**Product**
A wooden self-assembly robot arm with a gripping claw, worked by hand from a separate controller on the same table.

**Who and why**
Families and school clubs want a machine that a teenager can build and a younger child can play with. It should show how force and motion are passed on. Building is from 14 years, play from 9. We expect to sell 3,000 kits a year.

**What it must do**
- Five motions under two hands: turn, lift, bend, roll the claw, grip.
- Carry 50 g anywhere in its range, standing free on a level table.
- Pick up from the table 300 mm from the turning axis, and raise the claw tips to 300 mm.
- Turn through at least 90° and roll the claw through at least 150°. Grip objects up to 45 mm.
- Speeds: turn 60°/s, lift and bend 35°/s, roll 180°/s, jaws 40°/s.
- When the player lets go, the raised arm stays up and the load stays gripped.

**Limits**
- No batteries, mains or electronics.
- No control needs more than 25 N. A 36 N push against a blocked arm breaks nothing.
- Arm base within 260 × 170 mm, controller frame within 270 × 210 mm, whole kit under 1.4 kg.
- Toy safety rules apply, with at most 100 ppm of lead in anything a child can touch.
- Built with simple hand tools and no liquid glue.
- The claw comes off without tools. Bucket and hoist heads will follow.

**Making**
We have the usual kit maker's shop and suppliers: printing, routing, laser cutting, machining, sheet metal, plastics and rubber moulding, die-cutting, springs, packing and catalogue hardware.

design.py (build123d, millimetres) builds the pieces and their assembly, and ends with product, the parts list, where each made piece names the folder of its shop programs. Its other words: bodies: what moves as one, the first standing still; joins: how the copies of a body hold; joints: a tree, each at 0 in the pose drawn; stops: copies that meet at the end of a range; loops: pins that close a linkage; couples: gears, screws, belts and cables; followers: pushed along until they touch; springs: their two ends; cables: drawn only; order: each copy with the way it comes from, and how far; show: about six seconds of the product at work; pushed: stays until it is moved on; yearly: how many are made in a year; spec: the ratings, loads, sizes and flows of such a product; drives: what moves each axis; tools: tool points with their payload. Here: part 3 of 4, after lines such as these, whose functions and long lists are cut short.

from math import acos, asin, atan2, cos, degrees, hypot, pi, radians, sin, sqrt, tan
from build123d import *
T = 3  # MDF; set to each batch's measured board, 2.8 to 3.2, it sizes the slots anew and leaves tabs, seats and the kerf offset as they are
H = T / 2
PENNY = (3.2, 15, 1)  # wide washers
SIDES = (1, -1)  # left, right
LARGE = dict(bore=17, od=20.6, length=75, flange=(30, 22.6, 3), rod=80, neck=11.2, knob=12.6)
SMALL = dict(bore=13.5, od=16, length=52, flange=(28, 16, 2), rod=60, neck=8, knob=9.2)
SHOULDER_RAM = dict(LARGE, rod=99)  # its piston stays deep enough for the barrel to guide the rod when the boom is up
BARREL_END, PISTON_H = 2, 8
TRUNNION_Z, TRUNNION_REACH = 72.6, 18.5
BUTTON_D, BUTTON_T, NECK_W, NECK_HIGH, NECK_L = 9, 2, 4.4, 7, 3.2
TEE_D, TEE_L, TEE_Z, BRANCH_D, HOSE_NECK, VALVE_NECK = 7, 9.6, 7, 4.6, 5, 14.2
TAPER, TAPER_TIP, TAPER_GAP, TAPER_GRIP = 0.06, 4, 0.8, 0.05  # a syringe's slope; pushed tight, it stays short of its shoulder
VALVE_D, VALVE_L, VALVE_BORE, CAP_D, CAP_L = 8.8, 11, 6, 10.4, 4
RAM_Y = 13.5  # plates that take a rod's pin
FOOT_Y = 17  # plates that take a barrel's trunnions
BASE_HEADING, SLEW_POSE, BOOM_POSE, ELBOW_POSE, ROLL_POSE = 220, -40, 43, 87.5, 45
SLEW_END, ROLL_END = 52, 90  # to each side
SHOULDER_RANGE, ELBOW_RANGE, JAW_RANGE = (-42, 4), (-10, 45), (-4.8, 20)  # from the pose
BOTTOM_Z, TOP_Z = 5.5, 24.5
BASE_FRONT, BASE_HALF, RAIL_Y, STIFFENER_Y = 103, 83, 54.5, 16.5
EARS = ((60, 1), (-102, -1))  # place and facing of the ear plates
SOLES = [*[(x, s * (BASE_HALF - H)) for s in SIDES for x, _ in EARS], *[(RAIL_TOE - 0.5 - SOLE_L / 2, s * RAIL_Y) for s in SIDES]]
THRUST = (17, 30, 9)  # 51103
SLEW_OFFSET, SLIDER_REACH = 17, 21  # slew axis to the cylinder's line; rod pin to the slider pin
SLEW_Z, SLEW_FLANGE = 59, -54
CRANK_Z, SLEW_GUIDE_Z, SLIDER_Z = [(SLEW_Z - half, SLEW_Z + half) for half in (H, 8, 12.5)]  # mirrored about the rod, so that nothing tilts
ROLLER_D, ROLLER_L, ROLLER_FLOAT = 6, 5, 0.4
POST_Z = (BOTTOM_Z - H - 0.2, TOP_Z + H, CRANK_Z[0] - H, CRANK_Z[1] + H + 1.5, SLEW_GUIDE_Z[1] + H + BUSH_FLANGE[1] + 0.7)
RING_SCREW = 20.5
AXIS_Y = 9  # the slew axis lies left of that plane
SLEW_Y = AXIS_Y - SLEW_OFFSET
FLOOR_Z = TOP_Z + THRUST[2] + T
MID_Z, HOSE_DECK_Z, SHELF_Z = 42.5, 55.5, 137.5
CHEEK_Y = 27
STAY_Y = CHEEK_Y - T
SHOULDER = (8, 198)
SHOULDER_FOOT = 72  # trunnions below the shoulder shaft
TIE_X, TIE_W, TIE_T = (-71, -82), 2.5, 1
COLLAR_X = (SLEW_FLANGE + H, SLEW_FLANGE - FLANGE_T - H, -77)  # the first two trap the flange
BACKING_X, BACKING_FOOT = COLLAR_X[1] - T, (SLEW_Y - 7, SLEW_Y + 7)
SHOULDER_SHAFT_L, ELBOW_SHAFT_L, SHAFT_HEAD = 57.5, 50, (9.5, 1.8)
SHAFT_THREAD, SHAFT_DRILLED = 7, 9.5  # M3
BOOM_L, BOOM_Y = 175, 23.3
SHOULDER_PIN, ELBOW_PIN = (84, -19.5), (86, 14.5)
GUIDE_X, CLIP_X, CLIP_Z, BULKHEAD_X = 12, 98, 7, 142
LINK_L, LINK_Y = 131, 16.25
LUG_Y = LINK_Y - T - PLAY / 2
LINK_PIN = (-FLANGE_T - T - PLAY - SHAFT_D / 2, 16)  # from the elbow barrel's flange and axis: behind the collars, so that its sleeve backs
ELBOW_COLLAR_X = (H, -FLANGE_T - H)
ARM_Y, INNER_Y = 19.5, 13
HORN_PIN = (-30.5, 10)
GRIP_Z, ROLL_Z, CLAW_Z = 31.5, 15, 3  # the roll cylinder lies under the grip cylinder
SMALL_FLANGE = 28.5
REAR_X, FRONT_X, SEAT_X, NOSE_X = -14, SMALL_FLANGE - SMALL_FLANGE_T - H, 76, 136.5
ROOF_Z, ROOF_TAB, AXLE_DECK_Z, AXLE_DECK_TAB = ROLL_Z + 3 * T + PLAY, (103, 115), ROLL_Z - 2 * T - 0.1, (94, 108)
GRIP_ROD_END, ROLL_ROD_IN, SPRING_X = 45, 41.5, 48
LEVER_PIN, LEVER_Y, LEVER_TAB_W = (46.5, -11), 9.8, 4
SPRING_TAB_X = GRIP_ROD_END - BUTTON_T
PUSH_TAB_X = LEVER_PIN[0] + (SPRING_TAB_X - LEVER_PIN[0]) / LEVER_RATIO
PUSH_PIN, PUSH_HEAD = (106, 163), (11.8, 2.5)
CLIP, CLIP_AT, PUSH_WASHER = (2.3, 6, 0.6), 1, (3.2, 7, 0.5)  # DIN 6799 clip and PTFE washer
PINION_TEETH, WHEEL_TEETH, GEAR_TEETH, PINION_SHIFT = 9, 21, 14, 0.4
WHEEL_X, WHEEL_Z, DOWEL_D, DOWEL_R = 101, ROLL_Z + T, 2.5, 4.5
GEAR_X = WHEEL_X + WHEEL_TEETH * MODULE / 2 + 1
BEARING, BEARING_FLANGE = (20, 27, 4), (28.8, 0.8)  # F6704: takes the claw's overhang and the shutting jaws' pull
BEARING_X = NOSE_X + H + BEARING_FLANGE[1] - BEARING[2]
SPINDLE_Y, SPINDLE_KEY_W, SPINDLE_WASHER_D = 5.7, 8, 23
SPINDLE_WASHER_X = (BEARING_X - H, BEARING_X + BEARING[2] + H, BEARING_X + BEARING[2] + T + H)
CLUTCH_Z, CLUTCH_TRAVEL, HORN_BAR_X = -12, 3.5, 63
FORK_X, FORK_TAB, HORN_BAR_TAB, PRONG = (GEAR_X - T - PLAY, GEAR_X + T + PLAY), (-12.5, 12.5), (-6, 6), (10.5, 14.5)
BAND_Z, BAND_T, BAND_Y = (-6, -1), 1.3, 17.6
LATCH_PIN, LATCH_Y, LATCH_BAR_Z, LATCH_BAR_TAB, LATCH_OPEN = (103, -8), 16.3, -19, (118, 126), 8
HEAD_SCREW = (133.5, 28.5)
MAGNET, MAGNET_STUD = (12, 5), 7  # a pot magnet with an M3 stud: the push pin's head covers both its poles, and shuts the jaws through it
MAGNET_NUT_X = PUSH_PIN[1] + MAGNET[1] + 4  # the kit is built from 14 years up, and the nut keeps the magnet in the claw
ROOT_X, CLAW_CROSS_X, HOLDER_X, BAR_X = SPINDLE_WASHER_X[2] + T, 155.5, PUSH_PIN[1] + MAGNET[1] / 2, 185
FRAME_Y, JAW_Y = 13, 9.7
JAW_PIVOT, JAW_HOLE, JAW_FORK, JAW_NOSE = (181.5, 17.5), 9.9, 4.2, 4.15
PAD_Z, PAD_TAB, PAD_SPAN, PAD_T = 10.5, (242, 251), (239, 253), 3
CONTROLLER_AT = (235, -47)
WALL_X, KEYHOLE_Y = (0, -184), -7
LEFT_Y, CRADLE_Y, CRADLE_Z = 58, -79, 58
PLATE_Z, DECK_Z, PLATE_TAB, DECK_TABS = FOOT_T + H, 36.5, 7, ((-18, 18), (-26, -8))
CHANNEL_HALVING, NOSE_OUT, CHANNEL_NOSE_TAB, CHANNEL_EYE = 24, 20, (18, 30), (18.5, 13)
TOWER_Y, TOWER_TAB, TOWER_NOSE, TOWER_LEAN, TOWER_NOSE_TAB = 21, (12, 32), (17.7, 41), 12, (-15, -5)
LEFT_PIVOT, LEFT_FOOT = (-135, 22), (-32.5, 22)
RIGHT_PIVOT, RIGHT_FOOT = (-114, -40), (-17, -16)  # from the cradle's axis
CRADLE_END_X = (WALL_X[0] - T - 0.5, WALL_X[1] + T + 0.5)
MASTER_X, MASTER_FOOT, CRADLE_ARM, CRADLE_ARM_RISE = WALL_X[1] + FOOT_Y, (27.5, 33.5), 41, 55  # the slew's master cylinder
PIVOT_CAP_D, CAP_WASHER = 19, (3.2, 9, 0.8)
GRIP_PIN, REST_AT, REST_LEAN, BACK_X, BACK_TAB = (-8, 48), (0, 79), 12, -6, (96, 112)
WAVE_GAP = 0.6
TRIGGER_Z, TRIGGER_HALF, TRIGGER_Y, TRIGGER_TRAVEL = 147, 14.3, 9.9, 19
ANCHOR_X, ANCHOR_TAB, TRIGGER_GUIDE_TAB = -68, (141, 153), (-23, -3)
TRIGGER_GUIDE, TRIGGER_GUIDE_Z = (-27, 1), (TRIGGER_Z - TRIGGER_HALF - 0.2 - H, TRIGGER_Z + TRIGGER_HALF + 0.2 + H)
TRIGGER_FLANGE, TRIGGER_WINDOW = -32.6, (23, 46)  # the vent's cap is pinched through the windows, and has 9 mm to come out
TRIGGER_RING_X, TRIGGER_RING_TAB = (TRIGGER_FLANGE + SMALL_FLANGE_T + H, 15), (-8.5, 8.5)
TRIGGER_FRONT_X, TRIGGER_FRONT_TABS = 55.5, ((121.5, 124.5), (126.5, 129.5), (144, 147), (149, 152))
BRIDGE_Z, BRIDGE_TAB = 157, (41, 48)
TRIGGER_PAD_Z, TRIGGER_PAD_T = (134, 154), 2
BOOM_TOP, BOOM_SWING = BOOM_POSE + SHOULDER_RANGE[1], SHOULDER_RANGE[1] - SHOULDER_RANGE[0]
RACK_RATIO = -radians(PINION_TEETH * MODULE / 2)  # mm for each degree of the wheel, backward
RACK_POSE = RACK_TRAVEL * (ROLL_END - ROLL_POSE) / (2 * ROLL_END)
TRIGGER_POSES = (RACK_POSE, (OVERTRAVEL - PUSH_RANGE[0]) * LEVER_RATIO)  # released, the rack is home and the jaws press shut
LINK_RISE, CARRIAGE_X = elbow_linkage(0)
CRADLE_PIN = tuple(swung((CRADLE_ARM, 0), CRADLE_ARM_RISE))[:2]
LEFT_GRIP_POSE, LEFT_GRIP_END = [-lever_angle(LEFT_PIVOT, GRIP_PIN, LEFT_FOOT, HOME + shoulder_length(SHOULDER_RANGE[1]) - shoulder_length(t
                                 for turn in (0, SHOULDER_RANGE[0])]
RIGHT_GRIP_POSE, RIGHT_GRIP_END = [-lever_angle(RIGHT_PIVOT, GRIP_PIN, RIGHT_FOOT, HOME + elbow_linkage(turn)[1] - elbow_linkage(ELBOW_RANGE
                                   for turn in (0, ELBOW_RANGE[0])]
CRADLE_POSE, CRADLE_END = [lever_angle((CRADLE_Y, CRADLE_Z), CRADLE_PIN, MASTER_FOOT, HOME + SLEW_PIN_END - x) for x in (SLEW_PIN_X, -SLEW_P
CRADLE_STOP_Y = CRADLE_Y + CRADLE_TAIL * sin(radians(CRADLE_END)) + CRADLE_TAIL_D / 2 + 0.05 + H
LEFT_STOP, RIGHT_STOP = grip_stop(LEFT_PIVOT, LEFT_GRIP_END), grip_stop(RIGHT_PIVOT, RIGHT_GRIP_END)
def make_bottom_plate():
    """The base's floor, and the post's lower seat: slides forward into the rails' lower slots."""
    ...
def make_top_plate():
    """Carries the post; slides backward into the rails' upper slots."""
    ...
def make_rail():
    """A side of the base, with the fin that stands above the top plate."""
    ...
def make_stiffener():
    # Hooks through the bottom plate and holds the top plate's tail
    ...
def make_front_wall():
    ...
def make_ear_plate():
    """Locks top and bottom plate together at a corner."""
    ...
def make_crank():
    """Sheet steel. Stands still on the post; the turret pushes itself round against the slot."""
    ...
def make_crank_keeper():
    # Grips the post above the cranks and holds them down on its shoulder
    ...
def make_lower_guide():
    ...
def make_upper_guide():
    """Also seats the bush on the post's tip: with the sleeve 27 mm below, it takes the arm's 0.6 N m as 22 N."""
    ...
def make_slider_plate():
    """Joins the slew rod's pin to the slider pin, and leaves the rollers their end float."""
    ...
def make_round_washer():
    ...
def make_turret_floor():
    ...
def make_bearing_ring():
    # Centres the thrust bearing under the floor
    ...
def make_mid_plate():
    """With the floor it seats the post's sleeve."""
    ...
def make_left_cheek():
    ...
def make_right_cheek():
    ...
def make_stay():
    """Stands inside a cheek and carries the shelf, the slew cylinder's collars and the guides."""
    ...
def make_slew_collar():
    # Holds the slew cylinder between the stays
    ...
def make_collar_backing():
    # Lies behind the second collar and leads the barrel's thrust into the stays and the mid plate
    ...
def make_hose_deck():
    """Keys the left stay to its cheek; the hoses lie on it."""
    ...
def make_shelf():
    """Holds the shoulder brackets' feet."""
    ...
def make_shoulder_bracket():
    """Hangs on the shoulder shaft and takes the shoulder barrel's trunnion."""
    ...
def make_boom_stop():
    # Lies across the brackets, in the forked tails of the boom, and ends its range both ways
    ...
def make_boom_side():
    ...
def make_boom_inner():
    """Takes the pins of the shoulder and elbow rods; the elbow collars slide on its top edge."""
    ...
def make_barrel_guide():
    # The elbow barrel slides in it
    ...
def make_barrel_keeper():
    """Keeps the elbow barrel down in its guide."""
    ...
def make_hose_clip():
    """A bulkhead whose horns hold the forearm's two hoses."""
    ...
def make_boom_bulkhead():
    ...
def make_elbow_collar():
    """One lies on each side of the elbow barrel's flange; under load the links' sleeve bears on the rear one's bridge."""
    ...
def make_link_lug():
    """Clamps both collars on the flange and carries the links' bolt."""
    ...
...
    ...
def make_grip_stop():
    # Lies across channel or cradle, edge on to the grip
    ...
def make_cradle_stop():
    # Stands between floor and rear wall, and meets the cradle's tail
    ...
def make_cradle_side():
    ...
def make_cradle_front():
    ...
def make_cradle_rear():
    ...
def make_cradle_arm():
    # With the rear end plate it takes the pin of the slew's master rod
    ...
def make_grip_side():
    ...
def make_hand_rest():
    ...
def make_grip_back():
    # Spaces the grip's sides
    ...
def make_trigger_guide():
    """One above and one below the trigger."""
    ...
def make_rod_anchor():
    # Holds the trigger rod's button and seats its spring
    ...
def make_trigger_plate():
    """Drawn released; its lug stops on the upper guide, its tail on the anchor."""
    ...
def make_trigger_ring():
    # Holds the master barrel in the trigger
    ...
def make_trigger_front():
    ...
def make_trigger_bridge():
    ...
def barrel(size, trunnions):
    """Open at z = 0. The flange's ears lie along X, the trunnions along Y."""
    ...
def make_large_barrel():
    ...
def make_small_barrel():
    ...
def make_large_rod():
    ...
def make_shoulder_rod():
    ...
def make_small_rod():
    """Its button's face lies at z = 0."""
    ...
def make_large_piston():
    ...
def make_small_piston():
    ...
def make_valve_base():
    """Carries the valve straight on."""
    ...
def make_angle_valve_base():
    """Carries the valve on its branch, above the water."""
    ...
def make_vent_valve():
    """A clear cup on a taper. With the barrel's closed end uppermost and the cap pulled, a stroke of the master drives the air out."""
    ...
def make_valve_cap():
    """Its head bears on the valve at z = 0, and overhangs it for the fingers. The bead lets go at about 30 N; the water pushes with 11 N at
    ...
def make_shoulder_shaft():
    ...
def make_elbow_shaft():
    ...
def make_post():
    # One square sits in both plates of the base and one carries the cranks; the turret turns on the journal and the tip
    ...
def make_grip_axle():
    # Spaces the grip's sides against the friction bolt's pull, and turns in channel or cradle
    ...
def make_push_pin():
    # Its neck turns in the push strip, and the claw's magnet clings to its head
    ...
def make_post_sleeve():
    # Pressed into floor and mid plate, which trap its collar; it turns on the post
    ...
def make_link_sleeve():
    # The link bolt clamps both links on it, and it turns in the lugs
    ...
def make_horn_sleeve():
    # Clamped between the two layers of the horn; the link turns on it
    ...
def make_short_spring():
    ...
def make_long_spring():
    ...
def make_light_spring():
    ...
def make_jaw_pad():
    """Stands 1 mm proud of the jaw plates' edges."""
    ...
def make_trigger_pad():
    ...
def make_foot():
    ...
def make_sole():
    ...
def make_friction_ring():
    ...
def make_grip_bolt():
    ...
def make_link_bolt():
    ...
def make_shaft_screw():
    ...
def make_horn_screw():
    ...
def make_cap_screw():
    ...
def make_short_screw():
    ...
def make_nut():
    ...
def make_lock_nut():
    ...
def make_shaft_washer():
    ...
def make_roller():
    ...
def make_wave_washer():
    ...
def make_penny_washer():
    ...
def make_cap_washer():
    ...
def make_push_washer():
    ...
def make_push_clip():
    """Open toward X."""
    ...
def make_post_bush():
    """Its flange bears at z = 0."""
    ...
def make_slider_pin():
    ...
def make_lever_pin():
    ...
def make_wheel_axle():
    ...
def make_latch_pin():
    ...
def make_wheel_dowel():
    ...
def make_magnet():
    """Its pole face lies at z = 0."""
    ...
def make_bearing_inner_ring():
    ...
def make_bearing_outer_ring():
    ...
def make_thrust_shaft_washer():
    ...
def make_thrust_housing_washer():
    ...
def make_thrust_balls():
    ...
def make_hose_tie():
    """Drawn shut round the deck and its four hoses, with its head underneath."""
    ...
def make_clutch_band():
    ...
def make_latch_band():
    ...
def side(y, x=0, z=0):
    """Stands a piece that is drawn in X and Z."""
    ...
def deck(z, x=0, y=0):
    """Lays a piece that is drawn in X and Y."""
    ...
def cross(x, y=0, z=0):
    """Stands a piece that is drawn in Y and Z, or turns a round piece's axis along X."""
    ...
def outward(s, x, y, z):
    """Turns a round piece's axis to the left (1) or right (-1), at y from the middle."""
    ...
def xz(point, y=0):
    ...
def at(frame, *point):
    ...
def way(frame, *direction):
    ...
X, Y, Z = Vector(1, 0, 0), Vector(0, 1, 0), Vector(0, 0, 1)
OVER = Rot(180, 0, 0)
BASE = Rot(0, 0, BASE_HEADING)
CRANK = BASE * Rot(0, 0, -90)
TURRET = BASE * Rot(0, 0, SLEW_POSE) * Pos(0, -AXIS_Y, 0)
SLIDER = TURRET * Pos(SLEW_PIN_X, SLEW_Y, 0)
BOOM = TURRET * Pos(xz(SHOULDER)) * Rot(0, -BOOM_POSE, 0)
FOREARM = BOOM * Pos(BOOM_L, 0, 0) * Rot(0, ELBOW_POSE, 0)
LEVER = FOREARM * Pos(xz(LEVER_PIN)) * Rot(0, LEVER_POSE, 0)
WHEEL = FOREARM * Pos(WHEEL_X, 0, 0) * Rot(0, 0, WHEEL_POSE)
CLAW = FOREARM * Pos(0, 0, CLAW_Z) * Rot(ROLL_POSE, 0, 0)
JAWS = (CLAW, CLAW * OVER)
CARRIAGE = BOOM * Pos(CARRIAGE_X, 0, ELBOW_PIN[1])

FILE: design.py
LINKS = CARRIAGE * Pos(xz(LINK_PIN)) * Rot(0, -LINK_RISE, 0)

SHAFT_ENDS = (TURRET * outward(-1, SHOULDER[0], SHOULDER_SHAFT_L - CHEEK_Y - H, SHOULDER[1]), BOOM * outward(-1, BOOM_L, ELBOW_SHAFT_L - BOOM_Y - H, 0))
POST_ENDS = (BASE * deck(POST_Z[0]) * OVER, BASE * deck(POST_Z[-1]))
CROSSED_X = (Location(), Rot(0, 0, 180) * Rot(90, 0, 0))  # a pair of keys, about X and about Y
CROSSED_Y = [Rot(0, 0, 90) * key for key in CROSSED_X]

CONTROLLER = Pos(*CONTROLLER_AT) * Rot(0, 0, 180)
CHANNEL = CONTROLLER * Pos(0, LEFT_Y, 0)
CRADLE = CONTROLLER * Pos(0, CRADLE_Y, CRADLE_Z) * Rot(CRADLE_POSE, 0, 0)
TOWERS = [CONTROLLER * Pos(x, CRADLE_Y, 0) * Rot(0, 0, turn) for x, turn in zip(WALL_X, (0, 180))]
GRIPS = (CHANNEL * Pos(xz(LEFT_PIVOT)) * Rot(0, LEFT_GRIP_POSE, 0), CRADLE * Pos(xz(RIGHT_PIVOT)) * Rot(0, RIGHT_GRIP_POSE, 0))
TRIGGERS = [grip * Pos(-pull, 0, 0) for grip, pull in zip(GRIPS, TRIGGER_POSES)]
GRIP_STOPS = [frame * Pos(xz(place)) * Rot(0, -angle, 0) for frame, (place, angle) in ((CHANNEL, LEFT_STOP), (CRADLE, RIGHT_STOP))]
GRIP_BOLT_Y = FOOT_Y + H + PENNY[2]
PIVOT_CAP_X = CRADLE_END_X[0] + 2 * T + CAP_WASHER[2]


class Ram:
    """The places of one cylinder's pieces, from its rod's end and a point on its barrel that lies so far behind the flange."""

    def __init__(self, size, rod, barrel, behind, ears, branch, angled=False, rod_fin=None):
        self.axis = (barrel - rod).normalized()
        square = lambda v: (v - self.axis * v.dot(self.axis)).normalized()
        stand = lambda origin, x: Location(Plane(origin, x_dir=square(x), z_dir=self.axis))
        self.barrel = stand(barrel - self.axis * behind, ears)
        self.rod = stand(rod, rod_fin or ears)
        self.piston = self.rod * Pos(0, 0, size["rod"] - PISTON_H)
        self.tee = stand(at(self.barrel, 0, 0, size["length"]), branch)
        spigots = [self.tee * Pos(0, 0, TEE_L), self.tee * Pos(VALVE_NECK if angled else HOSE_NECK, 0, TEE_Z) * Rot(0, 90, 0)]
        taper, self.port = spigots[::-1] if angled else spigots
        self.valve = taper * Pos(0, 0, TAPER_GAP)
        self.cap = self.valve * Pos(0, 0, VALVE_L)
        self.pin, self.foot, self.angled = rod, barrel, angled


CYLINDERS = [
    Ram(LARGE, at(SLIDER, -SLIDER_REACH, 0, SLEW_Z), at(TURRET, SLEW_FLANGE, SLEW_Y, SLEW_Z), 0, Z, Z, True, way(TURRET, Y)),  # slew
    Ram(SHOULDER_RAM, at(BOOM, xz(SHOULDER_PIN)), at(TURRET, SHOULDER[0], 0, SHOULDER[1] - SHOULDER_FOOT), TRUNNION_Z, Z, Z, True),  # shoulder
    Ram(LARGE, at(BOOM, xz(ELBOW_PIN)), CARRIAGE.position, 0, Z, Z, True),  # elbow
    Ram(LARGE, at(CRADLE, MASTER_X, *CRADLE_PIN), at(CONTROLLER, MASTER_X, *MASTER_FOOT), TRUNNION_Z, Z, way(CONTROLLER, 1, -0.3, -0.5)),  # slew master
    Ram(LARGE, at(GRIPS[0], xz(GRIP_PIN)), at(CHANNEL, xz(LEFT_FOOT)), TRUNNION_Z, Z, Z, True),  # shoulder master
    Ram(LARGE, at(GRIPS[1], xz(GRIP_PIN)), at(CRADLE, xz(RIGHT_FOOT)), TRUNNION_Z, way(CRADLE, Z), way(CRADLE, 0, 1, -0.9)),  # elbow master
    Ram(SMALL, at(FOREARM, ROLL_ROD_IN + RACK_POSE, 0, ROLL_Z), at(FOREARM, SMALL_FLANGE, 0, ROLL_Z),
        0, way(FOREARM, Y), way(FOREARM, -Z), rod_fin=way(FOREARM, Z)),  # roll
    Ram(SMALL, at(FOREARM, GRIP_ROD_END, 0, GRIP_Z), at(FOREARM, SMALL_FLANGE, 0, GRIP_Z), 0,
        way(FOREARM, Y), way(FOREARM, 0, 1, -0.3), rod_fin=way(FOREARM, Z)),  # jaws
    *[Ram(SMALL, at(grip, ANCHOR_X - H - BUTTON_T - 0.1, 0, TRIGGER_Z), at(trigger, TRIGGER_FLANGE, 0, TRIGGER_Z), 0, way(grip, Z), way(grip, Z))
      for grip, trigger in zip(GRIPS, TRIGGERS)],  # their masters
]
LARGE_ONES, SMALL_ONES = CYLINDERS[:6], CYLINDERS[6:]
STRAIGHT_ONES, ANGLED_ONES = [[c for c in CYLINDERS if c.angled == angled] for angled in (False, True)]

if __name__ == "__main__":
    assembly = Compound(children=[
        BASE * deck(BOTTOM_Z) * make_bottom_plate(),  # Bottom plate-1
        BASE * deck(TOP_Z) * make_top_plate(),  # Top plate-1
        *[BASE * side(s * RAIL_Y) * make_rail() for s in SIDES],  # Rail
        *[BASE * side(s * STIFFENER_Y) * make_stiffener() for s in SIDES],  # Stiffener
        BASE * cross(BASE_FRONT - H) * make_front_wall(),  # Front wall-1
        *[BASE * Pos(x, s * (BASE_HALF - H), 0) * Rot(0, 0, 90 - 90 * facing) * side(0) * make_ear_plate() for s in SIDES for x, facing in EARS],  # Ear plate
        *[BASE * deck(0, *place) * make_sole() for place in SOLES],  # Sole
        *[CONTROLLER * deck(0, x, y) * make_foot() for x in (-13, -171) for y in (LEFT_Y, CRADLE_Y)],  # Foot
        BASE * make_post(),  # Post-1
        *[end * make_penny_washer() for end in POST_ENDS],  # Penny washer
        *[end * Pos(0, 0, PENNY[2]) * make_shaft_screw() for end in POST_ENDS],  # Shaft screw
        deck(TOP_Z + H) * make_thrust_shaft_washer(),  # Thrust shaft washer-1
        deck(TOP_Z + H + THRUST[2] / 2) * make_thrust_balls(),  # Thrust balls-1
        deck(TOP_Z + H + THRUST[2]) * OVER * make_thrust_housing_washer(),  # Thrust housing washer-1

        deck(FLOOR_Z - H) * make_post_sleeve(),  # Post sleeve-1
        deck(SLEW_GUIDE_Z[1] + H) * make_post_bush(),  # Post bush-1
        *[CRANK * deck(z) * make_crank() for z in CRANK_Z],  # Crank
        BASE * deck(CRANK_Z[1] + T) * make_crank_keeper(),  # Crank keeper-1
        *[SLIDER * deck(z) * make_slider_plate() for z in SLIDER_Z],  # Slider plate
        SLIDER * deck(SLIDER_Z[0] - H) * make_slider_pin(),  # Slider pin-1
        *[SLIDER * deck(SLIDER_Z[0] + H + ROLLER_FLOAT + k * (ROLLER_L + ROLLER_FLOAT)) * make_roller() for k in range(4)],  # Roller
        TURRET * deck(SLEW_GUIDE_Z[0]) * make_lower_guide(),  # Lower guide-1
        TURRET * deck(SLEW_GUIDE_Z[1]) * make_upper_guide(),  # Upper guide-1
        TURRET * deck(FLOOR_Z) * make_turret_floor(),  # Turret floor-1
        TURRET * deck(FLOOR_Z - T, 0, AXIS_Y) * make_bearing_ring(),  # Bearing ring-1
        *[TURRET * deck(FLOOR_Z + H, s * RING_SCREW, AXIS_Y) * make_short_screw() for s in SIDES],  # Short screw
        *[TURRET * deck(FLOOR_Z - T - H, s * RING_SCREW, AXIS_Y) * OVER * make_nut() for s in SIDES],  # Nut
        TURRET * deck(MID_Z) * make_mid_plate(),  # Mid plate-1
        TURRET * side(CHEEK_Y) * make_left_cheek(),  # Left cheek-1
        TURRET * side(-CHEEK_Y) * make_right_cheek(),  # Right cheek-1
        *[TURRET * side(s * STAY_Y) * make_stay() for s in SIDES],  # Stay
        *[TURRET * cross(x) * make_slew_collar() for x in COLLAR_X],  # Slew collar
        TURRET * cross(BACKING_X) * make_collar_backing(),  # Collar backing-1
        TURRET * deck(HOSE_DECK_Z) * make_hose_deck(),  # Hose deck-1
        *[TURRET * cross(x) * make_hose_tie() for x in TIE_X],  # Hose tie
        TURRET * deck(SHELF_Z) * make_shelf(),  # Shelf-1
        *[TURRET * side(s * FOOT_Y, *SHOULDER) * make_shoulder_bracket() for s in SIDES],  # Shoulder bracket
        TURRET * Pos(xz(SHOULDER)) * Rot(0, -BOOM_TOP, 0) * make_boom_stop(),  # Boom stop-1
        TURRET * outward(1, SHOULDER[0], CHEEK_Y + H, SHOULDER[1]) * make_shoulder_shaft(),  # Shoulder shaft-1
        BOOM * outward(1, BOOM_L, BOOM_Y + H, 0) * make_elbow_shaft(),  # Elbow shaft-1
        *[end * make_shaft_washer() for end in SHAFT_ENDS],  # Shaft washer
        *[end * Pos(0, 0, 0.5) * make_shaft_screw() for end in SHAFT_ENDS],  # Shaft screw
        *[BOOM * side(s * BOOM_Y) * make_boom_side() for s in SIDES],  # Boom side
        *[BOOM * side(s * RAM_Y) * make_boom_inner() for s in SIDES],  # Boom inner
        BOOM * cross(GUIDE_X) * make_barrel_guide(),  # Barrel guide-1
        BOOM * cross(GUIDE_X) * make_barrel_keeper(),  # Barrel keeper-1
        BOOM * cross(CLIP_X) * make_hose_clip(),  # Hose clip-1
        BOOM * cross(BULKHEAD_X) * make_boom_bulkhead(),  # Boom bulkhead-1
        *[CARRIAGE * cross(x) * make_elbow_collar() for x in ELBOW_COLLAR_X],  # Elbow collar
        *[CARRIAGE * side(s * LUG_Y) * make_link_lug() for s in SIDES],  # Link lug
        *[LINKS * side(s * LINK_Y) * make_link() for s in SIDES],  # Link
        LINKS * outward(1, 0, H - LINK_Y, 0) * make_link_sleeve(),  # Link sleeve-1
        LINKS * outward(1, 0, LINK_Y + H, 0) * make_link_bolt(),  # Link bolt-1
        LINKS * outward(-1, 0, LINK_Y + H, 0) * make_lock_nut(),  # Lock nut-1
        *[FOREARM * side(s * ARM_Y) * make_forearm_side() for s in SIDES],  # Forearm side
        FOREARM * side(INNER_Y) * make_left_inner(),  # Left inner-1
        FOREARM * side(-INNER_Y) * make_right_inner(),  # Right inner-1
        *[FOREARM * outward(s, HORN_PIN[0], ARM_Y + H, HORN_PIN[1]) * make_horn_screw() for s in SIDES],  # Horn screw
        *[FOREARM * outward(s, HORN_PIN[0], INNER_Y + H, HORN_PIN[1]) * make_horn_sleeve() for s in SIDES],  # Horn sleeve
        *[FOREARM * outward(s, HORN_PIN[0], INNER_Y - H, HORN_PIN[1]) * OVER * make_lock_nut() for s in SIDES],  # Lock nut
        FOREARM * cross(REAR_X) * make_rear_bulkhead(),  # Rear bulkhead-1
        FOREARM * cross(FRONT_X) * make_front_bulkhead(),  # Front bulkhead-1
        FOREARM * cross(SEAT_X) * make_spring_seat(),  # Spring seat-1
        FOREARM * cross(NOSE_X) * make_nose_plate(),  # Nose plate-1
        FOREARM * deck(ROOF_Z) * make_roof(),  # Roof-1
        FOREARM * deck(AXLE_DECK_Z) * make_axle_deck(),  # Axle deck-1
        *[FOREARM * side(s * (ARM_Y - T)) * make_head_lug() for s in SIDES],  # Head lug
        *[FOREARM * outward(s, HEAD_SCREW[0], ARM_Y + H, HEAD_SCREW[1]) * make_short_screw() for s in SIDES],  # Short screw
        *[FOREARM * outward(s, HEAD_SCREW[0], ARM_Y - T - H, HEAD_SCREW[1]) * OVER * make_nut() for s in SIDES],  # Nut
        FOREARM * deck(GRIP_Z) * make_spring_strip(),  # Spring strip-1
        *[LEVER * side(s * LEVER_Y) * make_grip_lever() for s in SIDES],  # Grip lever
        LEVER * outward(1, 0, -15, 0) * make_lever_pin(),  # Lever pin-1
        FOREARM * deck(CLAW_Z) * make_push_strip(),  # Push strip-1
        FOREARM * cross(SPRING_X, 0, GRIP_Z) * make_short_spring(),  # Short spring-1
        FOREARM * deck(ROLL_Z, RACK_POSE) * make_rack(),  # Rack-1
        WHEEL * deck(ROLL_Z) * make_pinion(),  # Pinion-1
        WHEEL * deck(WHEEL_Z) * make_wheel(),  # Wheel-1
        *[WHEEL * deck(ROLL_Z - H, 0, s * DOWEL_R) * make_wheel_dowel() for s in SIDES],  # Wheel dowel
        WHEEL * deck(AXLE_DECK_Z - H) * make_wheel_axle(),  # Wheel axle-1
        *[WHEEL * deck(z) * make_round_washer() for z in (AXLE_DECK_Z + T, ROOF_Z - T)],  # Round washer
        FOREARM * deck(CLUTCH_Z) * make_clutch_plate(),  # Clutch plate-1
        *[FOREARM * cross(x) * make_clutch_fork() for x in FORK_X],  # Clutch fork
        FOREARM * cross(HORN_BAR_X) * make_horn_bar(),  # Horn bar-1
        *[FOREARM * side(s * BAND_Y) * make_clutch_band() for s in SIDES],  # Clutch band
        *[FOREARM * side(s * LATCH_Y) * make_latch_side() for s in SIDES],  # Latch side
        FOREARM * deck(LATCH_BAR_Z) * make_latch_bar(),  # Latch bar-1
        FOREARM * outward(1, LATCH_PIN[0], -17.5, LATCH_PIN[1]) * make_latch_pin(),  # Latch pin-1
        FOREARM * side(-ARM_Y - T) * make_latch_band(),  # Latch band-1
        CLAW * cross(GEAR_X) * make_claw_gear(),  # Claw gear-1
        *[CLAW * side(s * SPINDLE_Y) * make_spindle_key() for s in SIDES],  # Spindle key
        *[CLAW * cross(x) * make_spindle_washer() for x in SPINDLE_WASHER_X],  # Spindle washer
        CLAW * cross(BEARING_X + BEARING[2] / 2) * make_spindle_journal(),  # Spindle journal-1
        CLAW * cross(BEARING_X) * make_bearing_inner_ring(),  # Bearing inner ring-1
        CLAW * cross(BEARING_X) * make_bearing_outer_ring(),  # Bearing outer ring-1
        CLAW * cross(PUSH_PIN[0]) * make_push_pin(),  # Push pin-1
        CLAW * cross(PUSH_PIN[0] + CLIP_AT) * make_push_clip(),  # Push clip-1
        CLAW * cross(PUSH_PIN[0] + CLIP_AT + CLIP[2]) * make_push_washer(),  # Push washer-1
        CLAW * cross(ROOT_X) * make_root_disc(),  # Root disc-1
        *[CLAW * side(s * FRAME_Y) * make_claw_frame() for s in SIDES],  # Claw frame
        CLAW * cross(CLAW_CROSS_X) * make_claw_cross(),  # Claw cross-1
        CLAW * cross(HOLDER_X) * make_magnet_holder(),  # Magnet holder-1
        CLAW * cross(PUSH_PIN[1]) * make_magnet(),  # Magnet-1
        CLAW * cross(MAGNET_NUT_X) * Rot(0, 0, 90) * make_nut(),  # Nut-5
        CLAW * make_pusher(),  # Pusher-1
        CLAW * cross(BAR_X) * make_jaw_bar(),  # Jaw bar-1
        *[jaw * side(s * JAW_Y) * make_jaw_plate() for jaw in JAWS for s in SIDES],  # Jaw plate
        *[jaw * Pos(xz(JAW_PIVOT)) * key * make_jaw_key() for jaw in JAWS for key in CROSSED_Y],  # Jaw key
        *[jaw * deck(PAD_Z) * make_pad_plate() for jaw in JAWS],  # Pad plate
        *[jaw * deck(PAD_Z - H - PAD_T, sum(PAD_SPAN) / 2) * make_jaw_pad() for jaw in JAWS],  # Jaw pad
        CONTROLLER * deck(PLATE_Z) * make_controller_floor(),  # Controller floor-1
        CONTROLLER * deck(DECK_Z) * make_controller_deck(),  # Controller deck-1
        CONTROLLER * cross(WALL_X[0]) * make_controller_front(),  # Controller front-1
        CONTROLLER * cross(WALL_X[1]) * make_controller_rear(),  # Controller rear-1
        CONTROLLER * cross(MASTER_X + FOOT_Y) * make_master_bracket(),  # Master bracket-1
        CONTROLLER * side(CRADLE_STOP_Y) * make_cradle_stop(),  # Cradle stop-1
        *[stop * make_grip_stop() for stop in GRIP_STOPS],  # Grip stop
        *[tower * side(s * TOWER_Y) * make_tower_side() for tower in TOWERS for s in SIDES],  # Tower side
        *[tower * Pos(xz(TOWER_NOSE)) * Rot(0, -TOWER_LEAN, 0) * cross(0) * make_tower_nose() for tower in TOWERS],  # Tower nose
        *[CHANNEL * side(s * FOOT_Y) * make_channel_side() for s in SIDES],  # Channel side
        *[CHANNEL * cross(x) * make_channel_nose() for x in (WALL_X[0] + NOSE_OUT, WALL_X[1] - NOSE_OUT)],  # Channel nose
        *[CRADLE * side(s * FOOT_Y) * make_cradle_side() for s in SIDES],  # Cradle side
        CRADLE * cross(CRADLE_END_X[0]) * make_cradle_front(),  # Cradle front-1
        CRADLE * cross(CRADLE_END_X[1]) * make_cradle_rear(),  # Cradle rear-1
        CRADLE * cross(MASTER_X + RAM_Y) * make_cradle_arm(),  # Cradle arm-1
        *[CRADLE * Pos(WALL_X[1], 0, 0) * key * make_cradle_key() for key in CROSSED_X],  # Cradle key
        *[CRADLE * cross(WALL_X[1] - out) * make_cross_washer() for out in (0, T)],  # Cross washer
        CRADLE * cross(CRADLE_END_X[0] + T) * make_cradle_journal(),  # Cradle journal-1
        CRADLE * cross(CRADLE_END_X[0] + T + H) * make_cap_washer(),  # Cap washer-1
        CRADLE * cross(PIVOT_CAP_X) * make_pivot_cap(),  # Pivot cap-1
        CRADLE * cross(PIVOT_CAP_X + H) * make_cap_screw(),  # Cap screw-1
        CRADLE * cross(CRADLE_END_X[0] - H) * OVER * make_lock_nut(),  # Lock nut-4
        *[grip * outward(1, 0, 0, 0) * make_grip_axle() for grip in GRIPS],  # Grip axle
        *[grip * outward(s, 0, RAM_Y + H, 0) * make_friction_ring() for grip in GRIPS for s in SIDES],  # Friction ring
        *[grip * outward(s, 0, FOOT_Y + H, 0) * make_penny_washer() for grip in GRIPS for s in SIDES],  # Penny washer
        *[grip * outward(1, 0, GRIP_BOLT_Y, 0) * make_grip_bolt() for grip in GRIPS],  # Grip bolt
        *[grip * outward(-1, 0, GRIP_BOLT_Y, 0) * make_wave_washer() for grip in GRIPS],  # Wave washer
        *[grip * outward(-1, 0, GRIP_BOLT_Y + WAVE_GAP, 0) * make_lock_nut() for grip in GRIPS],  # Lock nut
        *[grip * side(s * RAM_Y) * make_grip_side() for grip in GRIPS for s in SIDES],  # Grip side
        *[grip * Pos(xz(REST_AT)) * Rot(0, -REST_LEAN, 0) * make_hand_rest() for grip in GRIPS],  # Hand rest
        *[grip * cross(BACK_X) * make_grip_back() for grip in GRIPS],  # Grip back
        *[grip * deck(z) * make_trigger_guide() for grip in GRIPS for z in TRIGGER_GUIDE_Z],  # Trigger guide
        *[grip * cross(ANCHOR_X) * make_rod_anchor() for grip in GRIPS],  # Rod anchor
        GRIPS[0] * cross(ANCHOR_X + H, 0, TRIGGER_Z) * make_long_spring(),  # Long spring-1
        GRIPS[1] * cross(ANCHOR_X + H, 0, TRIGGER_Z) * make_light_spring(),  # Light spring-1
        *[trigger * side(s * TRIGGER_Y) * make_trigger_plate() for trigger in TRIGGERS for s in SIDES],  # Trigger plate
        *[trigger * cross(x, 0, TRIGGER_Z) * make_trigger_ring() for trigger in TRIGGERS for x in TRIGGER_RING_X],  # Trigger ring
        *[trigger * cross(TRIGGER_FRONT_X) * make_trigger_front() for trigger in TRIGGERS],  # Trigger front
        *[trigger * deck(BRIDGE_Z) * make_trigger_bridge() for trigger in TRIGGERS],  # Trigger bridge
        *[trigger * cross(TRIGGER_FRONT_X + H, 0, sum(TRIGGER_PAD_Z) / 2) * make_trigger_pad() for trigger in TRIGGERS],  # Trigger pad
        *[c.barrel * make_large_barrel() for c in LARGE_ONES],  # Large barrel
        *[c.rod * make_large_rod() for c in LARGE_ONES if c is not CYLINDERS[1]],  # Large rod
        CYLINDERS[1].rod * make_shoulder_rod(),  # Shoulder rod-1
        *[c.piston * make_large_piston() for c in LARGE_ONES],  # Large piston
        *[c.barrel * make_small_barrel() for c in SMALL_ONES],  # Small barrel
        *[c.rod * make_small_rod() for c in SMALL_ONES],  # Small rod
        *[c.piston * make_small_piston() for c in SMALL_ONES],  # Small piston
        *[c.tee * make_valve_base() for c in STRAIGHT_ONES],  # Valve base
        *[c.tee * make_angle_valve_base() for c in ANGLED_ONES],  # Angle valve base
        *[c.valve * make_vent_valve() for c in CYLINDERS],  # Vent valve
        *[c.cap * make_valve_cap() for c in CYLINDERS],  # Valve cap
    ])


# ================================================================ the product
def of(piece, *numbers):
    return [f"{piece}-{n}" for n in numbers or (1,)]


def one_each(names):
    return [f"{name}-1" for name in names.split(", ")]


def joined(firsts, seconds, how="press"):
    return [[a, b, how] for a in firsts for b in seconds]


def made(name, material, finish, **more):
    return {name: {"folder": name.lower().replace(" ", "_"), "material": material, "finish": finish, **more}}


def bought(name, what, **more):
    return {name: {"bought": what, **more}}


def ram_name(k, part):
    """Cylinders 1 to 6 are large, 7 to 10 small; the second, the shoulder's, has a rod of its own."""
    if part == "rod" and 2 <= k <= 6:
        return "Shoulder rod-1" if k == 2 else f"Large rod-{k - 1}"
    return f"Large {part}-{k}" if k <= 6 else f"Small {part}-{k - 6}"


def base_of(k):
    ram = CYLINDERS[k - 1]
    return f"Angle valve base-{ANGLED_ONES.index(ram) + 1}" if ram.angled else f"Valve base-{STRAIGHT_ONES.index(ram) + 1}"


def barrel_of(k):
    return [ram_name(k, "barrel"), base_of(k), f"Vent valve-{k}", f"Valve cap-{k}"]


def rod_of(k):
    return [ram_name(k, "rod"), ram_name(k, "piston")]


def pair(n):
    """The numbers of the two copies in the nth jaw or grip."""
    return 2 * n - 1, 2 * n


WOODEN = [name.strip() for name in """
Bottom plate, Top plate, Rail, Stiffener, Front wall, Ear plate, Crank keeper, Lower guide, Upper guide, Slider plate, Boom stop,
Round washer, Turret floor, Bearing ring, Mid plate, Left cheek, Right cheek, Stay, Slew collar, Collar backing, Hose deck, Shelf, Shoulder bracket,
Boom side, Boom inner, Barrel guide, Barrel keeper, Hose clip, Boom bulkhead, Elbow collar, Link lug, Link, Forearm side, Left inner,
Right inner, Rear bulkhead, Front bulkhead, Spring seat, Nose plate, Roof, Axle deck, Head lug, Spring strip, Grip lever, Push strip, Rack,
Pinion, Wheel, Clutch plate, Clutch fork, Horn bar, Latch side, Latch bar, Claw gear, Spindle key, Spindle washer, Spindle journal,
Root disc, Claw frame, Claw cross, Magnet holder, Pusher, Jaw bar, Jaw plate, Jaw key, Pad plate, Controller floor, Controller deck,
Controller front, Controller rear, Master bracket, Tower side, Tower nose, Channel side, Channel nose, Cradle side, Cradle front,
Cradle rear, Cradle arm, Cradle key, Cross washer, Pivot cap, Grip side, Hand rest, Grip back, Trigger guide, Rod anchor, Trigger plate,
Trigger ring, Trigger front, Trigger bridge, Cradle journal, Grip stop, Cradle stop""".split(",")]
# Children handle every piece: stock and bought hardware are ordered with under 100 ppm of lead, and platings with under 90
STEEL, ACETAL = "mild steel S235", "acetal (POM)"  # the bars are bright drawn, and magnetic, as the push pin must be
THRUST_UNIT, SPRING_WIRE = "thrust ball bearing 51103, 17 x 30 x 9", "stainless steel 304"
WRIST_UNIT = "flanged ball bearing F6704ZZ, 20 x 27 x 4"
end_thread = lambda face, way=1: [{"male": False, "d": 3, "pitch": 0.5, "from": [0, 0, face], "to": [0, 0, face + way * SHAFT_THREAD]}]
screw_thread = lambda length: [{"male": True, "d": 3, "pitch": 0.5, "from": [0, 0, 0], "to": [0, 0, -length]}]
PIECES = {}
for entry in [
    *[made(name, "MDF", "MDF") for name in WOODEN],
    *[made(name, "PP", "black plastic") for name in ("Large barrel", "Large rod", "Shoulder rod", "Small barrel", "Small rod", "Valve base", "Angle valve base")],
    *[made(name, "rubber NBR", "black rubber") for name in ("Large piston", "Small piston")],
    made("Vent valve", "PP", "clear"),  # clarified, as for syringes
    made("Valve cap", "PP", "dark grey plastic"),
    made("Shoulder shaft", STEEL, "nickel", threads=end_thread(-SHOULDER_SHAFT_L)),
    made("Elbow shaft", STEEL, "nickel", threads=end_thread(-ELBOW_SHAFT_L)),
    made("Post", STEEL, "nickel", threads=end_thread(POST_Z[0]) + end_thread(POST_Z[-1], -1)),
    made("Push pin", STEEL, "nickel"),
    made("Post sleeve", ACETAL, "black plastic"),
    *[made(name, STEEL, "zinc steel") for name in ("Crank", "Link sleeve", "Horn sleeve", "Grip axle")],
    *[made(name, SPRING_WIRE, "stainless steel") for name in ("Short spring", "Long spring", "Light spring")],
    made("Foot", "foam", "black foam"),
    made("Trigger pad", "foam", "black foam"),
    *[made(name, "rubber EPDM", "black rubber") for name in ("Sole", "Jaw pad")],
    made("Friction ring", "cork", "cork"),
    bought("Bearing inner ring", WRIST_UNIT, material="bearing steel 100Cr6", finish="ground steel", grams=2.6),
    bought("Bearing outer ring", WRIST_UNIT, material="bearing steel 100Cr6", finish="ground steel", grams=3.7),
    bought("Post bush", "flanged plain bush 8 x 10 x 5.5, flange 15, plastic", material="filled pa6 with solid lubricant", finish="dark grey plastic", grams=0.37),
    bought("Thrust shaft washer", THRUST_UNIT, material="bearing steel 100Cr6", finish="ground steel", grams=9.9),
    bought("Thrust balls", THRUST_UNIT, material="bearing steel 100Cr6", finish="bright steel", grams=6.5),
    bought("Thrust housing washer", THRUST_UNIT, material="bearing steel 100Cr6", finish="ground steel", grams=9.6),
    bought("Grip bolt", "pan head screw DIN 7985, M3 x 45, cross recess", material="steel", finish="zinc steel", grams=2.3, threads=screw_thread(45)),
    bought("Link bolt", "pan head screw DIN 7985, M3 x 40, cross recess", material="steel", finish="zinc steel", grams=2.1, threads=screw_thread(40)),
    bought("Shaft screw", "ISO7045 M3x6"),
    bought("Horn screw", "ISO7045 M3x16"),
    bought("Cap screw", "ISO7045 M3x16"),
    bought("Short screw", "ISO7045 M3x10"),
    bought("Nut", "ISO4032 M3"),
    bought("Lock nut", "ISO10511 M3"),
    bought("Shaft washer", "ISO7089 M3"),
    bought("Cap washer", "large or penny washer ISO7093 M3, 9 x 0.8, zinc steel", material="mild steel", finish="zinc steel", grams=0.35),
    bought("Penny washer", "penny washer M3, 15 x 1, zinc steel", material="mild steel", finish="zinc steel", grams=1.3),
    bought("Wave washer", "DIN137 M3"),
    bought("Push washer", "ptfe washer M3, 3.2 x 7 x 0.5", material="ptfe", finish="white plastic", grams=0.033),
    bought("Push clip", "DIN6799 2.3"),
    bought("Slider pin", "ISO2338 3x45"),
    bought("Lever pin", "ISO2338 3x30"),
    bought("Wheel axle", "ISO2338 3x18"),
    bought("Latch pin", "ISO2338 3x35"),
    bought("Wheel dowel", "ISO2338 2.5x6"),
    bought("Magnet", "neodymium pot magnet 12 x 5 with stud M3 x 7, holds 50 N", material="steel", finish="nickel", grams=4.6,
           threads=[{"male": True, "d": 3, "pitch": 0.5, "from": [0, 0, MAGNET[1]], "to": [0, 0, MAGNET[1] + MAGNET_STUD]}]),
    bought("Roller", "round spacer M3 x 5, bore 3.2, outside 6, nylon", material="pa6", finish="natural white nylon", grams=0.115),
    bought("Hose tie", "cable tie 2.5 x 100, nylon, 80 N", material="pa66", finish="black plastic", grams=0.25, flexible=True),
    bought("Clutch band", "rubber band 1.3 square, 32 long laid flat", material="rubber NR", finish="#e8a020 rubber", grams=0.15),
    bought("Latch band", "rubber band 2.2 square, 16 long laid flat", material="rubber NR", finish="#e8a020 rubber", grams=0.17),
]:
    PIECES.update(entry)

BODIES = {
    "base": of("Bottom plate"),
    "turret": one_each("Turret floor, Bearing ring, Mid plate, Left cheek, Right cheek, Hose deck, Shelf, Boom stop, Lower guide, Upper guide")
    + one_each("Shoulder shaft, Shaft washer, Thrust housing washer, Thrust balls, Post sleeve, Post bush") + of("Shaft screw", 3)
    + of("Stay", 1, 2) + of("Slew collar", 1, 2, 3) + of("Collar backing") + of("Shoulder bracket", 1, 2)
    + of("Short screw", 1, 2) + of("Nut", 1, 2) + of("Hose tie", 1, 2) + barrel_of(1),
    "slew rod": rod_of(1) + of("Slider plate", 1, 2) + of("Roller", 1, 2, 3, 4) + of("Slider pin"),
    "shoulder barrel": barrel_of(2),
    "shoulder rod": rod_of(2),
    "boom": one_each("Barrel guide, Barrel keeper, Hose clip, Boom bulkhead, Elbow shaft") + of("Boom side", 1, 2)
    + of("Boom inner", 1, 2) + of("Shaft washer", 2) + of("Shaft screw", 4) + rod_of(3),
    "elbow barrel": barrel_of(3) + of("Elbow collar", 1, 2) + of("Link lug", 1, 2),
    "links": of("Link", 1, 2) + one_each("Link sleeve, Link bolt, Lock nut"),
    "forearm": one_each("Left inner, Right inner, Rear bulkhead, Front bulkhead, Spring seat, Nose plate, Roof, Axle deck, Latch pin, Latch band, Short spring")
    + of("Forearm side", 1, 2) + of("Horn screw", 1, 2) + of("Bearing outer ring")
    + of("Horn sleeve", 1, 2) + of("Lock nut", 2, 3) + of("Nut", 3, 4) + of("Head lug", 1, 2) + of("Short screw", 3, 4) + of("Wheel axle")
    + of("Round washer", 1, 2) + of("Clutch band", 1, 2) + barrel_of(7) + barrel_of(8),
    "rack": rod_of(7) + of("Rack"),
    "wheel": one_each("Pinion, Wheel") + of("Wheel dowel", 1, 2),
    "clutch": one_each("Clutch plate, Horn bar") + of("Clutch fork", 1, 2),
    "latch": of("Latch side", 1, 2) + of("Latch bar"),
    "grip slide": rod_of(8) + of("Spring strip"),
    "grip lever": of("Grip lever", 1, 2) + of("Lever pin"),
    "push strip": of("Push strip"),
    "claw": of("Spindle key", 1, 2) + of("Spindle washer", 1, 2, 3) + of("Claw frame", 1, 2) + one_each("Spindle journal, Bearing inner ring, Root disc, Claw cross"),
    "claw gear": of("Claw gear"),
    "pusher": one_each("Push pin, Push clip, Push washer, Magnet, Magnet holder, Pusher, Jaw bar") + of("Nut", 5),
    **{name: of("Jaw plate", *pair(n)) + of("Jaw key", *pair(n)) + of("Pad plate", n) + of("Jaw pad", n) for n, name in ((1, "upper jaw"), (2, "lower jaw"))},
    "cradle": one_each("Cradle front, Cradle rear, Cradle arm, Cradle journal, Cap washer, Pivot cap, Cap screw") + of("Lock nut", 4, 6)
    + of("Cradle side", 1, 2) + of("Cradle key", 1, 2) + of("Cross washer", 1, 2)
    + of("Grip stop", 2) + of("Grip bolt", 2) + of("Wave washer", 2) + of("Penny washer", 5, 6),
}
TRIGGER_SPRINGS = one_each("Long spring, Light spring")
for n, hand in ((1, "left"), (2, "right")):
    BODIES[f"{hand} grip"] = [c for name in ("Grip side", "Friction ring", "Trigger guide") for c in of(name, *pair(n))] + [f"{name}-{n}"
        for name in ("Grip axle", "Hand rest", "Grip back", "Rod anchor")] + [TRIGGER_SPRINGS[n - 1]] + rod_of(8 + n)
    BODIES[f"{hand} trigger"] = of("Trigger plate", *pair(n)) + of("Trigger ring", *pair(n)) + [f"Trigger {name}-{n}"
        for name in ("front", "bridge", "pad")] + barrel_of(8 + n)
for k, name in ((4, "slew"), (5, "shoulder"), (6, "elbow")):
    BODIES[f"{name} master barrel"], BODIES[f"{name} master rod"] = barrel_of(k), rod_of(k)

INNERS, CHEEKS, WALLS = one_each("Left inner, Right inner"), one_each("Left cheek, Right cheek"), one_each("Controller front, Controller rear")
JOINS = [
    *joined(one_each("Bottom plate, Top plate"), of("Rail", 1, 2) + of("Stiffener", 1, 2) + of("Front wall") + of("Ear plate", 1, 2, 3, 4)),
    *[[edge, f"Sole-{n}", "glue"] for n, edge in enumerate(of("Ear plate", 1, 2, 3, 4) + of("Rail", 1, 2), 1)],  # self-adhesive, like all pads
    *joined(of("Controller floor"), of("Foot", 1, 2, 3, 4), "glue"),
    *joined(of("Post"), one_each("Top plate, Bottom plate, Crank keeper")),
    *joined(one_each("Large rod, Slider pin"), of("Slider plate", 1, 2)),
    *joined(CHEEKS, one_each("Turret floor, Mid plate")),
    *joined(of("Stay", 1, 2), one_each("Mid plate, Shelf, Lower guide, Upper guide, Collar backing") + of("Slew collar", 1, 2, 3)),
    *joined(of("Mid plate"), of("Collar backing")),
    *joined(of("Hose deck"), of("Stay")),
    *joined(of("Hose tie", 1, 2), of("Hose deck"), "tie"),
    *joined(one_each("Shelf, Boom stop"), of("Shoulder bracket", 1, 2)),

    *joined(of("Large barrel"), of("Slew collar", 2, 3) + of("Collar backing"), "snap"),
    *joined(one_each("Mid plate, Turret floor"), of("Post sleeve")),
    *joined(of("Upper guide"), of("Post bush")),
    *joined(of("Bearing ring"), of("Thrust housing washer")),
    *joined(of("Boom inner", 1, 2), one_each("Barrel guide, Barrel keeper, Hose clip, Boom bulkhead")),
    *joined(of("Boom side", 1, 2), one_each("Barrel guide, Boom bulkhead")),
    *joined(of("Large barrel", 3), of("Elbow collar", 2), "snap"),
    *joined(of("Link lug", 1, 2), of("Elbow collar", 1, 2)),
    *joined(INNERS, one_each("Rear bulkhead, Front bulkhead, Spring seat, Axle deck, Latch pin")),
    *joined(of("Forearm side", 1, 2), one_each("Roof, Nose plate")),
    *joined(of("Small barrel", 1, 2), one_each("Rear bulkhead, Front bulkhead")),
    *joined(of("Wheel axle"), one_each("Axle deck, Roof")),
    *joined(of("Wheel dowel", 1, 2), one_each("Pinion, Wheel")),
    *joined(of("Grip lever", 1, 2), of("Lever pin")),
    *joined(of("Nose plate"), of("Bearing outer ring")),
    *joined(of("Spindle journal"), of("Bearing inner ring")),
    *joined(of("Clutch plate"), of("Clutch fork", 1, 2) + of("Horn bar")),
    *joined(of("Latch bar"), of("Latch side", 1, 2)),
    *joined(of("Spindle key", 1, 2), of("Spindle washer", 1, 2, 3) + of("Spindle journal")),
    *joined(of("Spindle key", 1, 2), of("Claw cross"), "snap"),
    *joined(of("Claw frame", 1, 2), one_each("Root disc, Claw cross")),
    *joined(of("Pusher"), one_each("Magnet holder, Jaw bar")),
    *joined(of("Magnet"), of("Magnet holder")),
    *joined(of("Magnet"), of("Push pin"), "magnet"),
    *joined(WALLS, one_each("Controller floor, Controller deck") + of("Channel side", 1, 2)),
    *joined(of("Master bracket"), one_each("Controller floor, Controller deck")),
    *joined(of("Cradle stop"), one_each("Controller floor, Controller rear")),
    *joined(of("Channel side", 1, 2), of("Channel nose", 1, 2) + of("Grip stop")),
    *joined(of("Cradle side", 1, 2), one_each("Cradle front, Cradle rear, Cradle arm") + of("Grip stop", 2)),
    *joined(of("Cradle key", 1, 2), of("Cradle rear") + of("Cross washer", 1, 2)),
]
for n in (1, 2):  # the two jaws, the two towers and the two grips
    JOINS += joined(of("Jaw plate", *pair(n)), of("Jaw key", *pair(n)) + of("Pad plate", n)) + joined(of("Pad plate", n), of("Jaw pad", n), "glue")
    JOINS += joined(of("Tower side", *pair(n)), [WALLS[n - 1], f"Tower nose-{n}"])
    JOINS += [[f"Grip side-{k}", f"Friction ring-{k}", "glue"] for k in pair(n)]
    JOINS += joined(of("Grip side", *pair(n)), of("Trigger guide", *pair(n)) + [f"{name}-{n}" for name in ("Grip axle", "Hand rest", "Grip back", "Rod anchor")])
    JOINS += joined(of("Trigger plate", *pair(n)), of("Trigger ring", *pair(n)) + of("Trigger front", n) + of("Trigger bridge", n))
    JOINS += joined(of("Trigger ring", *pair(n)), of("Small barrel", n + 2)) + joined(of("Trigger front", n), of("Trigger pad", n), "glue")
for k in range(1, 11):
    # Valve base and valve are pressed home on their tapers; the cap is pressed in, and its bead also locks it
    JOINS += [[a, b, "press"] for a, b in zip(barrel_of(k), barrel_of(k)[1:])] + [[*rod_of(k), "snap"]]


# ---- joints
def hinge(name, on, moves, where, axis, span=None, **more):
    return {"name": name, "type": "hinge", "on": on, "moves": moves, "at": where, "axis": axis, **({"range": list(span)} if span else {}), **more}


def slide(name, on, moves, where, axis, span=None, **more):
    return {**hinge(name, on, moves, where, axis, span, **more), "type": "slide"}


def swinging_ram(name, on, k, across):
    """A barrel on its trunnions and its rod, which counts outward."""
    ram = CYLINDERS[k - 1]
    return [hinge(f"{name} barrel", on, f"{name} barrel", ram.foot, across), slide(f"{name} rod", f"{name} barrel", f"{name} rod", ram.barrel.position, -ram.axis)]


RIGHT, AHEAD, ROLL_AXIS = way(TURRET, -Y), way(CONTROLLER, X), way(FOREARM, X)
JOINTS = [
    hinge("slew", "base", "turret", [0, 0, FLOOR_Z], Z, (-SLEW_END - SLEW_POSE, SLEW_END - SLEW_POSE)),
    slide("slew rod", "turret", "slew rod", CYLINDERS[0].barrel.position, way(TURRET, X)),
    hinge("shoulder", "turret", "boom", BOOM.position, RIGHT, SHOULDER_RANGE),
    *swinging_ram("shoulder", "turret", 2, RIGHT),
    hinge("elbow", "boom", "forearm", FOREARM.position, RIGHT, ELBOW_RANGE),
    slide("elbow barrel", "boom", "elbow barrel", CARRIAGE.position, way(BOOM, -X)),
    hinge("links", "elbow barrel", "links", LINKS.position, RIGHT),
    hinge("roll", "forearm", "claw", at(CLAW, NOSE_X, 0, 0), ROLL_AXIS, (-ROLL_END - ROLL_POSE, ROLL_END - ROLL_POSE)),
    hinge("wheel", "forearm", "wheel", at(WHEEL, 0, 0, WHEEL_Z), way(FOREARM, Z)),
    slide("rack", "forearm", "rack", CYLINDERS[6].barrel.position, ROLL_AXIS),
    slide("clutch", "forearm", "clutch", at(FOREARM, HORN_BAR_X, 0, CLUTCH_Z), ROLL_AXIS, (0, CLUTCH_TRAVEL)),
    slide("claw gear", "claw", "claw gear", at(CLAW, GEAR_X, 0, 0), ROLL_AXIS, (0, CLUTCH_TRAVEL)),
    hinge("latch", "forearm", "latch", at(FOREARM, xz(LATCH_PIN)), -RIGHT, (0, LATCH_OPEN)),
    hinge("jaws", "claw", "upper jaw", at(CLAW, xz(JAW_PIVOT)), way(CLAW, -Y), JAW_RANGE),
    hinge("lower jaw", "claw", "lower jaw", at(JAWS[1], xz(JAW_PIVOT)), way(CLAW, Y)),
    slide("pusher", "claw", "pusher", at(CLAW, HOLDER_X, 0, 0), ROLL_AXIS),
    slide("push strip", "forearm", "push strip", at(FOREARM, PUSH_TAB_X, 0, CLAW_Z), ROLL_AXIS),
    hinge("grip lever", "forearm", "grip lever", LEVER.position, -RIGHT),
    slide("grip slide", "forearm", "grip slide", CYLINDERS[7].barrel.position, ROLL_AXIS),
    hinge("cradle", "base", "cradle", CRADLE.position, AHEAD),
    *swinging_ram("slew master", "base", 4, AHEAD),
    hinge("left grip", "base", "left grip", GRIPS[0].position, way(CHANNEL, Y), holds_by=["Friction ring-1", "Channel side-1"]),
    *swinging_ram("shoulder master", "base", 5, way(CHANNEL, Y)),
    hinge("right grip", "cradle", "right grip", GRIPS[1].position, way(CRADLE, Y), holds_by=["Friction ring-3", "Cradle side-1"]),
    *swinging_ram("elbow master", "cradle", 6, way(CRADLE, Y)),
    *[slide(f"{hand} trigger", f"{hand} grip", f"{hand} trigger", at(grip, 0, 0, TRIGGER_Z), way(grip, -X)) for hand, grip in zip(("left", "right"), GRIPS)],
]
LOOPS = [
    {"between": ["base", "slew rod"], "type": "slot", "at": at(SLIDER, 0, 0, CRANK_Z[0]), "axis": Z, "along": way(CRANK, X)},
    {"between": ["shoulder rod", "boom"], "at": CYLINDERS[1].pin, "axis": RIGHT},
    {"between": ["links", "forearm"], "at": at(FOREARM, xz(HORN_PIN)), "axis": RIGHT},
    *[{"between": ["pusher", name], "type": "slot", "at": at(jaw, BAR_X, JAW_Y, JAW_FORK), "axis": way(jaw, Y), "along": way(jaw, Z)}
      for name, jaw in zip(("upper jaw", "lower jaw"), JAWS)],
    *[{"between": ["grip lever", name], "type": "slot", "at": at(FOREARM, x, LEVER_Y, z), "axis": RIGHT, "along": way(LEVER, Z)}
      for name, x, z in (("push strip", PUSH_TAB_X, CLAW_Z), ("grip slide", SPRING_TAB_X, GRIP_Z))],
    {"between": ["slew master rod", "cradle"], "at": CYLINDERS[3].pin, "axis": AHEAD},
    {"between": ["shoulder master rod", "left grip"], "at": CYLINDERS[4].pin, "axis": way(CHANNEL, Y)},
    {"between": ["elbow master rod", "right grip"], "at": CYLINDERS[5].pin, "axis": way(CRADLE, Y)},
]


def water(master, slave, ratio):
    """Equal bores: what one piston gives, the other takes."""
    return {"follows": master, "drive": slave, "ratio": ratio, "cable": True}


COUPLES = [
    {"follows": "wheel", "drive": "roll", "ratio": -GEAR_TEETH / WHEEL_TEETH, "between": ["Wheel-1", "Claw gear-1"]},
    {"follows": "rack", "drive": "wheel", "ratio": -RACK_RATIO, "between": ["Rack-1", "Pinion-1"]},
    {"follows": "push strip", "drive": "pusher", "ratio": 1, "between": ["Push strip-1", "Push clip-1"]},
    water("slew master rod", "slew rod", -1),
    water("shoulder master rod", "shoulder rod", -1),
    water("elbow master rod", "elbow barrel", -1),
    water("left trigger", "rack", 1),
    water("right trigger", "grip slide", 1),
]


# ---- order of assembly
def put(copies, frame=None, direction=None, travel=25):
    copies = [copies] if isinstance(copies, str) else copies
    return {"put": copies, **({"from": way(frame, direction), "travel": travel} if frame else {})}


def led(copies, frame, *moves):
    """Several straight moves, from the piece's place outward."""
    return {"put": [copies] if isinstance(copies, str) else copies, "path": [at(frame, *move) - frame.position for move in moves]}


def group(name, *steps):
    return {"group": name, "steps": list(steps)}


def both(piece, frame, numbers=(1, 2), travel=25):
    """The left copy from the left, the right one from the right."""
    return [put(f"{piece}-{n}", frame, Y * s, travel) for n, s in zip(numbers, SIDES)]


def plunger(k):
    return group(f"plunger {k}", put(ram_name(k, "rod")), put(ram_name(k, "piston"), CYLINDERS[k - 1].rod, Z, 10))


def fit_valve(k):
    ram = CYLINDERS[k - 1]
    return [put(base_of(k), ram.tee, Z, 8), put(f"Vent valve-{k}", ram.valve, Z, 8), put(f"Valve cap-{k}", ram.valve, Z, 6)]


def fill(k):
    """The plunger goes into its barrel."""
    return [plunger(k), put(f"@plunger {k}", CYLINDERS[k - 1].barrel, -Z, 75)]


def whole_ram(k, valve=True):
    return group(f"cylinder {k}", put(ram_name(k, "barrel")), *fill(k), *(fit_valve(k) if valve else []))


def keys(piece, n, frame, axis):
    a, b = of(piece, *pair(n))
    return [put(a), put(b, frame, axis, 40)]


def jaw_steps(n):
    frame = JAWS[n - 1]
    a, b = of("Jaw plate", *pair(n))
    return group(f"jaw {n}", *keys("Jaw key", n, frame, Y), put(b, frame, -Y), put(f"Pad plate-{n}", frame, Y), put(a, frame, Y), put(f"Jaw pad-{n}", frame, -Z, 10))


def grip_steps(n):
    frame, k = GRIPS[n - 1], 8 + n
    (left, right), (rear, front) = pair(n), of("Trigger ring", *pair(n))
    trigger = group(
        f"trigger {n}", put(ram_name(k, "barrel")), put(rear, frame, X, 60), put(front, frame, X, 25),
        *fill(k), *fit_valve(k), put(f"Trigger plate-{right}", frame, -Y),
        put([f"Trigger front-{n}", f"Trigger bridge-{n}"], frame, Y), put(f"Trigger plate-{left}", frame, Y), put(f"Trigger pad-{n}", frame, X, 10),
        put(TRIGGER_SPRINGS[n - 1], frame, -X, 40), put(f"Rod anchor-{n}", frame, Z))
    return group(
        f"grip {n}", put(f"Grip axle-{n}"), put(f"Grip side-{right}", frame, -Y), put([f"Grip back-{n}", *of("Trigger guide", left, right)], frame, Y, 30),
        trigger, put(f"@trigger {n}", frame, Y, 30), whole_ram(4 + n, valve=False), put(f"@cylinder {4 + n}", frame, Y, 35), put(f"Grip side-{left}", frame, Y),
        led(f"Hand rest-{n}", frame * Rot(0, -REST_LEAN, 0), (22, 0, 0), (19, 0, 6), (0, 60, 0)), *fit_valve(4 + n), *both("Friction ring", frame, pair(n), 10))


def friction_bolt(n):
    """Its nut is set until the grip holds the loaded arm."""
    frame = GRIPS[n - 1]
    return [*both("Penny washer", frame, pair(n + 1), 10), put(f"Grip bolt-{n}", frame, Y, 50), put(f"Wave washer-{n}", frame, -Y, 10), put(f"Lock nut-{n + 4}", frame, -Y, 10)]


ORDER = [
    put("Bottom plate-1"),
    led(of("Rail", 1, 2), BASE, (39, 0, 0), (0, 0, 20)),
    led(of("Stiffener", 1, 2), BASE, (13.5, 0, 0), (0, 0, 20)),
    led("Top plate-1", BASE, (33, 0, 0), (0, 0, 30)),
    put("Front wall-1", BASE, X),
    put(of("Ear plate", 1, 2), BASE, Y),
    put(of("Ear plate", 3, 4), BASE, -Y),
    put(of("Sole", 1, 2, 3, 4, 5, 6), BASE, -Z, 10),
    put(one_each("Thrust shaft washer, Thrust balls, Thrust housing washer"), BASE, Z),
